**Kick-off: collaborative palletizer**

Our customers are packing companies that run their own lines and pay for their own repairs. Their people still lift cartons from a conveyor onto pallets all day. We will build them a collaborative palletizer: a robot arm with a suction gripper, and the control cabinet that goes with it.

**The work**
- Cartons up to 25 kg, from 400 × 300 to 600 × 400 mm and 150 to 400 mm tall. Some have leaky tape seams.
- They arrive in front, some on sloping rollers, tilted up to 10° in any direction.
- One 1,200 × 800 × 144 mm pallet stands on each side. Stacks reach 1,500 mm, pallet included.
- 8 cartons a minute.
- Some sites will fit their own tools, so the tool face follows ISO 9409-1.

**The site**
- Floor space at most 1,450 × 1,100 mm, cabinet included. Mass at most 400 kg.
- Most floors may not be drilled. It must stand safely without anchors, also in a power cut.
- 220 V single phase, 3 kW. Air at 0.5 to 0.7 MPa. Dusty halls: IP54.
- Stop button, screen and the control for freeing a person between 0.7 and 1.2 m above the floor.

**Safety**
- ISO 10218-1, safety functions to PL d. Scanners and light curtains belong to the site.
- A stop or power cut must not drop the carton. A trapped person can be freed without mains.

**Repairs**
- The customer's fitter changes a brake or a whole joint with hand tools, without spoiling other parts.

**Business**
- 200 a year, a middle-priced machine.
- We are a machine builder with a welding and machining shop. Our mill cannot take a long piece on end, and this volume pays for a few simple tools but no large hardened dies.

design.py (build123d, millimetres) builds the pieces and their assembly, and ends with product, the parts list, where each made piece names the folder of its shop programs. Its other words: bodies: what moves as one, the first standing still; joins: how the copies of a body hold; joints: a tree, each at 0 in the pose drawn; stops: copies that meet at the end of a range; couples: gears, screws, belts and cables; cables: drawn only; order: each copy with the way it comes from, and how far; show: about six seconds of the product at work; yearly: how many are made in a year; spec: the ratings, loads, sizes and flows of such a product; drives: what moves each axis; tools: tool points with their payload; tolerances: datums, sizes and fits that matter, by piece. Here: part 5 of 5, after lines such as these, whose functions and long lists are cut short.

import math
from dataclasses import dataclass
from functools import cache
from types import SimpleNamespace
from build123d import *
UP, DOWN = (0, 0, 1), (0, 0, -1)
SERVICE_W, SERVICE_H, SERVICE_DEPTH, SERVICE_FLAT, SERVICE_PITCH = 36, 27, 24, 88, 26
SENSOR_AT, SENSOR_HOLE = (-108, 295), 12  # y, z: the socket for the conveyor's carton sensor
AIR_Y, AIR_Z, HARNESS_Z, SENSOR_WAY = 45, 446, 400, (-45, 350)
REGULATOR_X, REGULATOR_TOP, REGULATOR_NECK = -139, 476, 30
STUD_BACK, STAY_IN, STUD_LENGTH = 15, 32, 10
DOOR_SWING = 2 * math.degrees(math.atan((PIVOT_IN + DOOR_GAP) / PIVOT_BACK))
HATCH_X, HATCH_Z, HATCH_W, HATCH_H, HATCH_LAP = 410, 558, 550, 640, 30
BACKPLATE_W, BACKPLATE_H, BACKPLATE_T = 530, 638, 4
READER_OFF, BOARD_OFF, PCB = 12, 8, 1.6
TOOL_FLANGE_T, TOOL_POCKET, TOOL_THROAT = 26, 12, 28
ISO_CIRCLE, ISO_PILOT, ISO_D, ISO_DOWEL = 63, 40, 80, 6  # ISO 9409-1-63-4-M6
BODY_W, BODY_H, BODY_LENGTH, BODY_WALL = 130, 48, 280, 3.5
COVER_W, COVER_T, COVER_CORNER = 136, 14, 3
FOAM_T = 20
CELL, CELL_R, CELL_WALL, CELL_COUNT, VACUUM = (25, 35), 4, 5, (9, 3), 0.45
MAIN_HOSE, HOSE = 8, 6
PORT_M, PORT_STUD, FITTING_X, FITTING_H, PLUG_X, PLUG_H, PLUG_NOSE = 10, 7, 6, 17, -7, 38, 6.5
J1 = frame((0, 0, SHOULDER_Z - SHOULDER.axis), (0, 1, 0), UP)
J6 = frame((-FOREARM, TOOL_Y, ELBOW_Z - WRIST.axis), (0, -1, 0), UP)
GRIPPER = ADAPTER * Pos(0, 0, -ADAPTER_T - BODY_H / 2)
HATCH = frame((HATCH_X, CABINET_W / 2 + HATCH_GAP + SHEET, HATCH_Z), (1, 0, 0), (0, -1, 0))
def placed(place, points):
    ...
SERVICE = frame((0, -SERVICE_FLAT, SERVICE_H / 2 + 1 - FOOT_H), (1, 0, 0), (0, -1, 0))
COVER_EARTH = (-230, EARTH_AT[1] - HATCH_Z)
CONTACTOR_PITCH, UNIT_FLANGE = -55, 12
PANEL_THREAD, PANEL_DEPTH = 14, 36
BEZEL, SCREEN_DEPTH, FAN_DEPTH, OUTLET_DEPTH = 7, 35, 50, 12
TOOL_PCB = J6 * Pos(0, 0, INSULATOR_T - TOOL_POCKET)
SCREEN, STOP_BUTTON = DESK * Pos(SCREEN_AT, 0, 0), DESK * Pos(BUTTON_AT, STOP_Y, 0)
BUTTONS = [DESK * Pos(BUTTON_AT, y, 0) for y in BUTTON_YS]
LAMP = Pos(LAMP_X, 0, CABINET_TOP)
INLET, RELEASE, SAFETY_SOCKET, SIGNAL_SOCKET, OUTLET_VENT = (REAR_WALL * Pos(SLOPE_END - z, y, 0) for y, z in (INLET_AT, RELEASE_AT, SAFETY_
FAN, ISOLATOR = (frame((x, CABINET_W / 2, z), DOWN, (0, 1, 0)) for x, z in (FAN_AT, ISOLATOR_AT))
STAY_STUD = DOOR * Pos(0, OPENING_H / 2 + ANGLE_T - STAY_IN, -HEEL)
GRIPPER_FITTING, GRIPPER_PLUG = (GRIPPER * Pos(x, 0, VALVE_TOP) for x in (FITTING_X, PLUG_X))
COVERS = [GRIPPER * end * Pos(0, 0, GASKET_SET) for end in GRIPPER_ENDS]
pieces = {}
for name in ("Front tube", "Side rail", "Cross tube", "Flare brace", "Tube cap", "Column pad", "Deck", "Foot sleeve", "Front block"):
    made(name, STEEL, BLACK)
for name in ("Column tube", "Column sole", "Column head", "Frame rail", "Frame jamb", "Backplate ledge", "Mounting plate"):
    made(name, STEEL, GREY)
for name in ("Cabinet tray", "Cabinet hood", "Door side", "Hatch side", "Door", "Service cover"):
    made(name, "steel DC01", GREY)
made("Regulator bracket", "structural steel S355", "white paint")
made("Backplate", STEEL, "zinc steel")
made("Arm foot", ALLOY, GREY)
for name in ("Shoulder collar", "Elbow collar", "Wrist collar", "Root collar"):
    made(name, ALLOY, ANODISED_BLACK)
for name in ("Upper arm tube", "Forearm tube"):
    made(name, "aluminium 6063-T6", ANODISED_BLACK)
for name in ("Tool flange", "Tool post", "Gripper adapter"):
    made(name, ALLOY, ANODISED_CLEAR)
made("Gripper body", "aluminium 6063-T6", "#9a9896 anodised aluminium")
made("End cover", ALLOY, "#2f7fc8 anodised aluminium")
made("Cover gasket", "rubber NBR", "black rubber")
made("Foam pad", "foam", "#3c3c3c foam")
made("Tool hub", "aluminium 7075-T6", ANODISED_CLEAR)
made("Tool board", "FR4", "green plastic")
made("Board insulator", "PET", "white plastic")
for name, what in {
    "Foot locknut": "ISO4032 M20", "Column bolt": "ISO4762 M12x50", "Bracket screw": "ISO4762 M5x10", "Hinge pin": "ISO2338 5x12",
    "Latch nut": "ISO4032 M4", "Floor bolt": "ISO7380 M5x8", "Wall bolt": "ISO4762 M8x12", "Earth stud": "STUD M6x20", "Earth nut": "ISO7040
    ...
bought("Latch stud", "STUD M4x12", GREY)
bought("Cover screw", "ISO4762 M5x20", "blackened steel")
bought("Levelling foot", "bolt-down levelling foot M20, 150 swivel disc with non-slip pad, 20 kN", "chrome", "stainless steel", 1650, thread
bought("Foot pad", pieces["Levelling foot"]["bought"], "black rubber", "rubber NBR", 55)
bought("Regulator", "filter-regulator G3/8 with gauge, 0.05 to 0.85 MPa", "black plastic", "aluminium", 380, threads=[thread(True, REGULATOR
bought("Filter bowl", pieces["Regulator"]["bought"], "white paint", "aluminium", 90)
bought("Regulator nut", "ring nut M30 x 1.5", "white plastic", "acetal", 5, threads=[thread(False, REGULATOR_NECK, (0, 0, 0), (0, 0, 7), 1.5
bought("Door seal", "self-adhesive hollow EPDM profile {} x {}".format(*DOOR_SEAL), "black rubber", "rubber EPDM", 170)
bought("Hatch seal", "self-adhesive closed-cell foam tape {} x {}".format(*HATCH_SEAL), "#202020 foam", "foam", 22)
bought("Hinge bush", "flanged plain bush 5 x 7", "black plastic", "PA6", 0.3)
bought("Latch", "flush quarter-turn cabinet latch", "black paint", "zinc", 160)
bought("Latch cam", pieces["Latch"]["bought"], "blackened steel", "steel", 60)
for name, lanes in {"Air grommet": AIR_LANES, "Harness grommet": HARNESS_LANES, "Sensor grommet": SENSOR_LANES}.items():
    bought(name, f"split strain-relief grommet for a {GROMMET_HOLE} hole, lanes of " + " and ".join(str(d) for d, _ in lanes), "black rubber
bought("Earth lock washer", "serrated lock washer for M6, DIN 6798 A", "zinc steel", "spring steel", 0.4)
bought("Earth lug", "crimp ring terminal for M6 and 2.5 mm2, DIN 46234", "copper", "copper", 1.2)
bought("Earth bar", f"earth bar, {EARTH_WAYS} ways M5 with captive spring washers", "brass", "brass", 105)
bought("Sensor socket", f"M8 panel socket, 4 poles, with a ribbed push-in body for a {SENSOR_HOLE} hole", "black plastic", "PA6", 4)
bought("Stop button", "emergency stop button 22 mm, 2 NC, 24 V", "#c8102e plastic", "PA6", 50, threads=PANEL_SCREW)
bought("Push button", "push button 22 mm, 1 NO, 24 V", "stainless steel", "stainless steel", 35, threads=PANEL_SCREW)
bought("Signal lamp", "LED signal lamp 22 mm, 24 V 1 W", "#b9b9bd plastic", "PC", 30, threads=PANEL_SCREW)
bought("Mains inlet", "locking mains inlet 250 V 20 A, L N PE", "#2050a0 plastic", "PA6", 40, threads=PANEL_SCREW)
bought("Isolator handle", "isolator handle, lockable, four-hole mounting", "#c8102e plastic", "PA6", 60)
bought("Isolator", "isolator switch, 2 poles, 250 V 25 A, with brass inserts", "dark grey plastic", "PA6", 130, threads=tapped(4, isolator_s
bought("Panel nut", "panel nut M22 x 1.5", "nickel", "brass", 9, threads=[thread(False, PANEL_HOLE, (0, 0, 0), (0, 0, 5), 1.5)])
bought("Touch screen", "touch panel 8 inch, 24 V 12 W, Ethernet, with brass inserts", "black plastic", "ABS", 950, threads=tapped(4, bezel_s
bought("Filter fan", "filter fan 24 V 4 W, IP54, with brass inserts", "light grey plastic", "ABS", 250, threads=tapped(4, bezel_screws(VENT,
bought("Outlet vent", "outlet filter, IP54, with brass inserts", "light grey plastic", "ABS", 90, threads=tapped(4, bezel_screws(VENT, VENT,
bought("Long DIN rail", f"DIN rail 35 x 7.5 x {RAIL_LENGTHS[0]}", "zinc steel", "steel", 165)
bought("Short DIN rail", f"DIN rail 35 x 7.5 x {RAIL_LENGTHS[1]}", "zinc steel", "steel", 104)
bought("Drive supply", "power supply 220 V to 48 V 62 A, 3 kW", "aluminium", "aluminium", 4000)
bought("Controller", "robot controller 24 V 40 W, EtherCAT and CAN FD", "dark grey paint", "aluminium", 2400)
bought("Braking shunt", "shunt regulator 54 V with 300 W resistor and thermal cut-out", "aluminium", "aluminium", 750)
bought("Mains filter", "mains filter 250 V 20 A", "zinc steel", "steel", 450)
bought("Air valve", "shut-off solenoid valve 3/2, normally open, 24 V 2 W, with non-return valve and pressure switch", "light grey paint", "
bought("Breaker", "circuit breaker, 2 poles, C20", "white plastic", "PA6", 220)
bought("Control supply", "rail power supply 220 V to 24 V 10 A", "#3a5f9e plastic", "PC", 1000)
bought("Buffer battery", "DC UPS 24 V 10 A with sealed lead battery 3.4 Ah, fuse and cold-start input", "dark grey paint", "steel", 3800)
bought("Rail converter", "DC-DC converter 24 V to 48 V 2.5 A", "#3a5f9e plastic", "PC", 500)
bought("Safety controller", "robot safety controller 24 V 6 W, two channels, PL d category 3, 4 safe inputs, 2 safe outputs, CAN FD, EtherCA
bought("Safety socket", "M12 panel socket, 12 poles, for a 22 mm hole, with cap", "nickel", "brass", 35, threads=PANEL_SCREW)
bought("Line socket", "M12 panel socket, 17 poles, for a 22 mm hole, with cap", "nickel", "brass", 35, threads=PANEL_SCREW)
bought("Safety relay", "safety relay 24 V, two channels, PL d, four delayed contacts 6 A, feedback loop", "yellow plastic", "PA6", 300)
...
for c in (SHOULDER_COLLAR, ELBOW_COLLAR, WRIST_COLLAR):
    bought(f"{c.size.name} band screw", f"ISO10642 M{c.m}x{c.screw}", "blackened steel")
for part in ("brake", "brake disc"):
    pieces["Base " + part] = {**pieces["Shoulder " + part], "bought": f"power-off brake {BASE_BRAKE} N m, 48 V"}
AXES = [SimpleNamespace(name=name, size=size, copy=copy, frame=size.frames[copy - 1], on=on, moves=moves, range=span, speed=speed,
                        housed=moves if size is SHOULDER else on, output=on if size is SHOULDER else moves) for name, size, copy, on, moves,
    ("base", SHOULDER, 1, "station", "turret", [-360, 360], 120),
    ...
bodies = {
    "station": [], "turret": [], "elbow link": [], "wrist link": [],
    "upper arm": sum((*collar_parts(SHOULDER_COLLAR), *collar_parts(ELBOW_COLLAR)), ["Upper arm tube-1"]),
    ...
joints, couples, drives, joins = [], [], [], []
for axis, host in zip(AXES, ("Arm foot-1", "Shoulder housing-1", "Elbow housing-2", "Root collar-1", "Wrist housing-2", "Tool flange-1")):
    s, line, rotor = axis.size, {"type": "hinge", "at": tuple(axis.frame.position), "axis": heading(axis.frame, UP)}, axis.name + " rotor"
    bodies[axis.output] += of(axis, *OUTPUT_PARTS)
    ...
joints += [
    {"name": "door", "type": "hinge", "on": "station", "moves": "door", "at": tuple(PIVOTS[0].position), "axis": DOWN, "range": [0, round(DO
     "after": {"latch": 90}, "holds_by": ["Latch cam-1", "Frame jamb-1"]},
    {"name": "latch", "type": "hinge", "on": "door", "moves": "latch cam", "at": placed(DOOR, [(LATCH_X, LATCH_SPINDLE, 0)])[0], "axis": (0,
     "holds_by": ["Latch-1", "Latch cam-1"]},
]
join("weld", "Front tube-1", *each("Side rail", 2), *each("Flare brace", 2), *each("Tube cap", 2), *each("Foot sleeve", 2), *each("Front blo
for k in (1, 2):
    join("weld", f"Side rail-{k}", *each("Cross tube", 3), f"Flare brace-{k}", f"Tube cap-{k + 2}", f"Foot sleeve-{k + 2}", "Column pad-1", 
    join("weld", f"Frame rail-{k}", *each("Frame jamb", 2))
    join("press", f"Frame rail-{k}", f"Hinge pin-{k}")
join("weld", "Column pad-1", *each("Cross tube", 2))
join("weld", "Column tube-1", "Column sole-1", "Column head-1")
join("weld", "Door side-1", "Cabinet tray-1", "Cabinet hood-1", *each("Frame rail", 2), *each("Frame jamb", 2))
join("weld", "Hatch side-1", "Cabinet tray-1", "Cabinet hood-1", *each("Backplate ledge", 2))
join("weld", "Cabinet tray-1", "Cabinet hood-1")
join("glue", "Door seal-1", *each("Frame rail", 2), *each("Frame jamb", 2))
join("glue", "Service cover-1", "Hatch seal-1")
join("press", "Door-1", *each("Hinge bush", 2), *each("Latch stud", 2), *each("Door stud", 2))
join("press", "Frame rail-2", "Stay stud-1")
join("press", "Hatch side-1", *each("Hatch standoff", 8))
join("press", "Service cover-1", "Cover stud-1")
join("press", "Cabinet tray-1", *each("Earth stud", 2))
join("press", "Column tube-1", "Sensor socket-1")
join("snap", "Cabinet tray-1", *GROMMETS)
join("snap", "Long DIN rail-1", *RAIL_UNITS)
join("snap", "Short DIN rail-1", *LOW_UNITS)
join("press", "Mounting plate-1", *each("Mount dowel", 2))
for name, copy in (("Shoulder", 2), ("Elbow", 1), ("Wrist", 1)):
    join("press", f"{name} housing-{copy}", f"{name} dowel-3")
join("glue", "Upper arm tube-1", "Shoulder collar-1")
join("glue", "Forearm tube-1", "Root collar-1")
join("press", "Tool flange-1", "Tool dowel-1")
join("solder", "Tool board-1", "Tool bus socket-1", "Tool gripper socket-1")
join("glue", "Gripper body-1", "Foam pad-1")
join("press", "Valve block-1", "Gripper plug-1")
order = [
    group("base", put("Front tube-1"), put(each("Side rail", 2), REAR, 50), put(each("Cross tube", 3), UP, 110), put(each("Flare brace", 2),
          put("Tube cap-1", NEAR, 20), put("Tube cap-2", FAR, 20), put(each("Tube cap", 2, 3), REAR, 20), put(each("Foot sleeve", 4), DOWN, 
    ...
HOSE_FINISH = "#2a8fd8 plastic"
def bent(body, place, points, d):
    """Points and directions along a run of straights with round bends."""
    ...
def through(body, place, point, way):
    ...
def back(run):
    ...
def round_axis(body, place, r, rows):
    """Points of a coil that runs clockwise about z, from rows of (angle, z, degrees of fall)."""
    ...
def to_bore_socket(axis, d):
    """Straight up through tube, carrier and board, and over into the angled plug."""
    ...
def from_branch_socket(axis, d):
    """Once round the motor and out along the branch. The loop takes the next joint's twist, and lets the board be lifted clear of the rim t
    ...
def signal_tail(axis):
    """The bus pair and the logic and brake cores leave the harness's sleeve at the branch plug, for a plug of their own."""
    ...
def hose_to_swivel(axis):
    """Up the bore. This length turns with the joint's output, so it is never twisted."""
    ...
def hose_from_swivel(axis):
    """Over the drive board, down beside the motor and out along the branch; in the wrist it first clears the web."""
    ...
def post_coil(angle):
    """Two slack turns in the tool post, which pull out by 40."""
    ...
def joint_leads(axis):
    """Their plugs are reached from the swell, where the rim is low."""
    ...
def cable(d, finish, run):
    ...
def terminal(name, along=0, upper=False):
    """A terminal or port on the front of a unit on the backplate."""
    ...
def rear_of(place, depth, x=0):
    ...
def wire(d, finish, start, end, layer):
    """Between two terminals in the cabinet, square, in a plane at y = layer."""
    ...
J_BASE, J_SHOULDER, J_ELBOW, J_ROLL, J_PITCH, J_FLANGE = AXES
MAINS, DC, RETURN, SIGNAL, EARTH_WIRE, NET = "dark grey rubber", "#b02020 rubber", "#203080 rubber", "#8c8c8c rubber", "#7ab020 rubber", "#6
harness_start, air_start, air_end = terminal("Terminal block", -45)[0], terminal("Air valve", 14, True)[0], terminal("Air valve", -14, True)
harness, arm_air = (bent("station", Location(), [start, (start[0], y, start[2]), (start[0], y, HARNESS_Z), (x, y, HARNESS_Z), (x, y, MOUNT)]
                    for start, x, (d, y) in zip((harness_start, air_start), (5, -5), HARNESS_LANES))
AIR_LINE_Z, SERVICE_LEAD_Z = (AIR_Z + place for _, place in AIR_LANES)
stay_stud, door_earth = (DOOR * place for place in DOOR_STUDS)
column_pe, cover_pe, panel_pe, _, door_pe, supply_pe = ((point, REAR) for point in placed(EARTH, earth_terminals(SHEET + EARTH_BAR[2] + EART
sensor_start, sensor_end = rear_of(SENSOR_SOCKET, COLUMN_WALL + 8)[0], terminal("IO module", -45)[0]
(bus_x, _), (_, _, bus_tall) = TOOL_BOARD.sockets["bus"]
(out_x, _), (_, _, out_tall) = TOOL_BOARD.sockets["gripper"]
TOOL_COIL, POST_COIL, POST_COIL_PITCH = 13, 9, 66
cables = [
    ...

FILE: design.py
    # The door's stay, a wire rope with an eye under each stud's nut, hangs in a loop behind the shut door
    cable(2, "stainless steel", through("door", stay_stud, (0, 0, STUD_LENGTH), UP) + bent("station", STAY_STUD, [(-20, -100, 20), (-20, -170, 20), (20, -170, 20), (20, -100, 20), (0, 0, STUD_LENGTH)], 5)),
    cable(3, EARTH_WIRE, bent("station", HATCH, [(COVER_EARTH[0] - 3.5, COVER_EARTH[1], 4), *((-(BACKPLATE_W + HATCH_W) / 4, y, z) for y, z in
                                                 ((COVER_EARTH[1], 4), (COVER_EARTH[1], 150), (COVER_EARTH[1] - 150, 150), (COVER_EARTH[1] - 150, 200))),
                                                 placed(HATCH.inverse(), [cover_pe[0]])[0]], 3)),
    wire(9, DC, terminal("Drive supply", 60), terminal("Bus breaker", upper=True), -21),
    wire(9, DC, terminal("Bus breaker"), terminal("Contactor", upper=True), -50),
    wire(9, DC, terminal("Contactor", 12), terminal("Contactor", CONTACTOR_PITCH - 12), -9),
    wire(9, DC, terminal("Contactor", CONTACTOR_PITCH, True), terminal("Inrush limiter", upper=True), -33),
    wire(9, DC, terminal("Inrush limiter"), terminal("Terminal block", -15, True), -21),
    wire(6, DC, terminal("Braking shunt", -50), terminal("Terminal block", 50, True), -43),
    wire(5, SIGNAL, terminal("Terminal block", 40, True), terminal("Rail converter", 8, True), -64),
    wire(5, DC, terminal("Rail converter"), terminal("Fuse terminal", upper=True), -70),
    wire(4, DC, terminal("Fuse terminal", -4), terminal("Terminal block", -25), 30),
    wire(4, DC, terminal("Fuse terminal", 4), terminal("Safety relay", 8), -28),
    wire(4, DC, terminal("Safety relay", 3), terminal("Terminal block", 33), -10),
    wire(4, DC, rear_of(RELEASE, PANEL_DEPTH, 5), terminal("Safety relay", 16, True), -36),
    wire(3, SIGNAL, rear_of(RELEASE, PANEL_DEPTH, -5), terminal("Buffer battery", 20, True), -20),
    wire(5, SIGNAL, terminal("Control supply", upper=True), terminal("Buffer battery", -20), -18),
    wire(4, SIGNAL, terminal("Buffer battery", -25, True), terminal("Controller", 80), -6),
    wire(5, SIGNAL, terminal("Buffer battery"), terminal("Terminal block", 45), -28),
    wire(6, "#d06a1e rubber", rear_of(SAFETY_SOCKET, PANEL_DEPTH), terminal("Safety controller", 14, True), -58),
    wire(4, "#d06a1e rubber", terminal("Safety controller", 14), terminal("Safety relay", -16), -40),
    wire(5, NET, terminal("Safety controller", -12), terminal("Terminal block", -35, True), -12),
    wire(5, NET, terminal("Safety controller", -12, True), terminal("Controller", -60), -14),
    wire(6, SIGNAL, rear_of(SIGNAL_SOCKET, PANEL_DEPTH), terminal("IO module", 0), -84),
    cable(4, SIGNAL, bent("station", Location(), [sensor_start, (-40, *SENSOR_AT), (40, *SENSOR_WAY), (sensor_end[0], *SENSOR_WAY), (sensor_end[0], SENSOR_WAY[0], sensor_end[2]), sensor_end], 4)),
    wire(4, SIGNAL, terminal("Terminal block", 20), terminal("Safety relay"), -5),
    wire(4, SIGNAL, terminal("Terminal block", -10), terminal("IO module", 45), 5),
    wire(4, SIGNAL, terminal("Terminal block", 5), rear_of(FAN, FAN_DEPTH, 45), -80),
    wire(5, "#d06a1e rubber", rear_of(STOP_BUTTON, PANEL_DEPTH), terminal("Safety relay", 6, True), -80),
    wire(5, SIGNAL, terminal("Safety relay", -6, True), terminal("Contactor", 16, True), 1),
    wire(5, SIGNAL, terminal("Safety relay", -8), terminal("Contactor", CONTACTOR_PITCH + 16), 7),
    wire(6, NET, terminal("Controller", 40), rear_of(SCREEN, SCREEN_DEPTH), -9),
    wire(4, SIGNAL, terminal("Buffer battery", 0, True), rear_of(SCREEN, SCREEN_DEPTH, 50), -12),
    wire(5, NET, terminal("Controller", -80), terminal("IO module", 45, True), 1),
    wire(5, NET, terminal("Controller", -40), terminal("Terminal block", 25, True), -49),
    *(wire(4, SIGNAL, rear_of(place, PANEL_DEPTH), terminal("IO module", 20 - 15 * k, True), -96 - 4 * k) for k, place in enumerate(BUTTONS)),
    wire(4, SIGNAL, terminal("Safety relay", 0, True), terminal("IO module", 55, True), 9),
    wire(2.5, DC, rear_of(LAMP, PANEL_DEPTH, -5), terminal("IO module", -30, True), -85),
    wire(2.5, RETURN, rear_of(LAMP, PANEL_DEPTH, 5), terminal("Terminal block", -5, True), -76),
    wire(2.5, DC, terminal("Terminal block", -34), terminal("Air valve", 16), 20),
    wire(2.5, RETURN, terminal("Terminal block", -18), terminal("Air valve", 4), 25),
    wire(3, SIGNAL, terminal("IO module", -30), terminal("Air valve", -12), 16),
    cable(4, NET, bent("station", Location(), [(SERVICE_FLAT, 0, (J1 * SERVICE).position.Z), (20, 0, (J1 * SERVICE).position.Z), (20, 0, AIR_Z + 60), (20, AIR_Y, AIR_Z + 40), (20, AIR_Y, SERVICE_LEAD_Z),
                                               (170, AIR_Y, SERVICE_LEAD_Z), (170, -30, SERVICE_LEAD_Z), (170, -30, terminal("Controller")[0][2]), (terminal("Controller")[0][0], -30, terminal("Controller")[0][2]),
                                               terminal("Controller")[0]], 4)),
    cable(9, "black rubber", harness + to_bore_socket(J_BASE, 9)),
    cable(9, "black rubber", from_branch_socket(J_BASE, 9) + to_bore_socket(J_SHOULDER, 9)),
    cable(9, "black rubber", from_branch_socket(J_SHOULDER, 9) + back(from_branch_socket(J_ELBOW, 9))),
    cable(9, "black rubber", back(to_bore_socket(J_ELBOW, 9)) + back(from_branch_socket(J_ROLL, 9))),
    cable(7, "black rubber", back(to_bore_socket(J_ROLL, 7)) + back(from_branch_socket(J_PITCH, 7))),
    cable(5, "black rubber", back(to_bore_socket(J_PITCH, 5)) + back(from_branch_socket(J_FLANGE, 5))),
    # The tool's lead is coiled round the hose in the tool hub, and winds up and down as the flange turns
    cable(3, "black rubber", back(to_bore_socket(J_FLANGE, 3)) + round_axis("hand", J6, TOOL_COIL, [(180 - 90 * k, 12 - 1.4 * k, 4) for k in range(6)])
          + through("hand", TOOL_PCB, (bus_x, 0, PCB + bus_tall), DOWN)),
    cable(3, "black rubber", through("hand", TOOL_PCB, (out_x, 0, out_tall), DOWN) + post_coil(180) + through("hand", GRIPPER_PLUG, (0, 0, PLUG_H), DOWN)),
    *map(signal_tail, AXES),
    *(lead for axis in AXES for lead in joint_leads(axis)),
    # Air: regulator, shut-off valve, and from swivel to swivel through all six joints to the valve block, whose own channels feed the two ejectors
    cable(8, HOSE_FINISH, bent("station", Location(), [(REGULATOR_X + 18, AIR_Y, AIR_Z), (-60, AIR_Y, AIR_Z), (40, AIR_Y, AIR_LINE_Z), (air_end[0], AIR_Y, AIR_LINE_Z), (air_end[0], AIR_Y, air_end[2]), air_end], 8)),
    cable(MAIN_HOSE, HOSE_FINISH, arm_air + hose_to_swivel(J_BASE)),
    cable(MAIN_HOSE, HOSE_FINISH, hose_from_swivel(J_BASE) + hose_to_swivel(J_SHOULDER)),
    cable(MAIN_HOSE, HOSE_FINISH, hose_from_swivel(J_SHOULDER) + back(hose_from_swivel(J_ELBOW))),
    *(cable(beyond.size.hose, HOSE_FINISH, back(hose_to_swivel(axis)) + back(hose_from_swivel(beyond))) for axis, beyond in zip(AXES[2:], AXES[3:])),
    cable(HOSE, HOSE_FINISH, back(hose_to_swivel(J_FLANGE)) + through("hand", TOOL_PCB, (2, 0, 0), DOWN) + post_coil(0) + through("hand", GRIPPER_FITTING, (0, 0, FITTING_H), DOWN)),
]


def pose(base, shoulder, elbow, flange, seconds, roll=0):
    return {"move": {"base": base, "shoulder": shoulder, "elbow": elbow, "forearm roll": roll, "wrist pitch": shoulder + elbow, "flange": flange}, "seconds": seconds}


product = {
    "name": "WB-30 collaborative palletizer",
    "yearly": 200,
    "pieces": pieces,
    "bodies": bodies,
    "joins": joins,
    # The output tube's seat keeps its grip in the flange's H7 bore at both limits, with the aluminium at 80 C
    "tolerances": {f"{s.name} output tube": {"general": "ISO 2768-mK", "features": [{"at": [(s.tube_seat + s.tube_press) / 2, 0, s.flange_t], "size": "h7", "ra": 0.8}]} for s in CATALOGUE}
    | {"Tool flange": {"general": "ISO 2768-mK", "features": [{"at": [ISO_D / 2, 0, -(TOOL_FLANGE_T + TOOL_POCKET) / 2], "size": "h7", "ra": 1.6}]}},
    "joints": joints,
    "stops": [{"joint": "door", "at": round(DOOR_SWING, 1), "between": ["Door-1", "Door side-1"]}],
    "couples": couples,
    "drives": drives,
    "tools": [{"on": "Foam pad-1", "at": placed(GRIPPER, [(0, 0, -BODY_H / 2 - FOAM_T)])[0], "payload_kg": 25}],  # 30 kg at the flange, less the tool
    "cables": cables,
    "order": order,
    "show": [pose(0, 45, 15, 0, 1), pose(0, 20, 0, 0, 0.7), pose(80, 25, 0, -180, 1.2), pose(80, 55, 15, -180, 0.8), pose(40, 15, -5, -90, 0.9, roll=20),
             pose(0, 45, 15, 0, 0.9), pose(-50, 20, 0, 120, 1), pose(-100, 50, 15, 180, 1), pose(0, 0, 0, 0, 1.3)],
    "spec": {"grams": 350000, "volts": 220, "watts": 3000, "ip": 54,
             # Suction: from a middle foam cell through its valve and the chamber to each ejector's silencer
             "flows": [{"of": "air", "bar": VACUUM, "in": placed(GRIPPER, [(0, 0, 1 - BODY_H / 2 - FOAM_T)])[0], "out": placed(cover, [(0, 0, COVER_T - 2)])[0], "bore": 1} for cover in COVERS]},
}
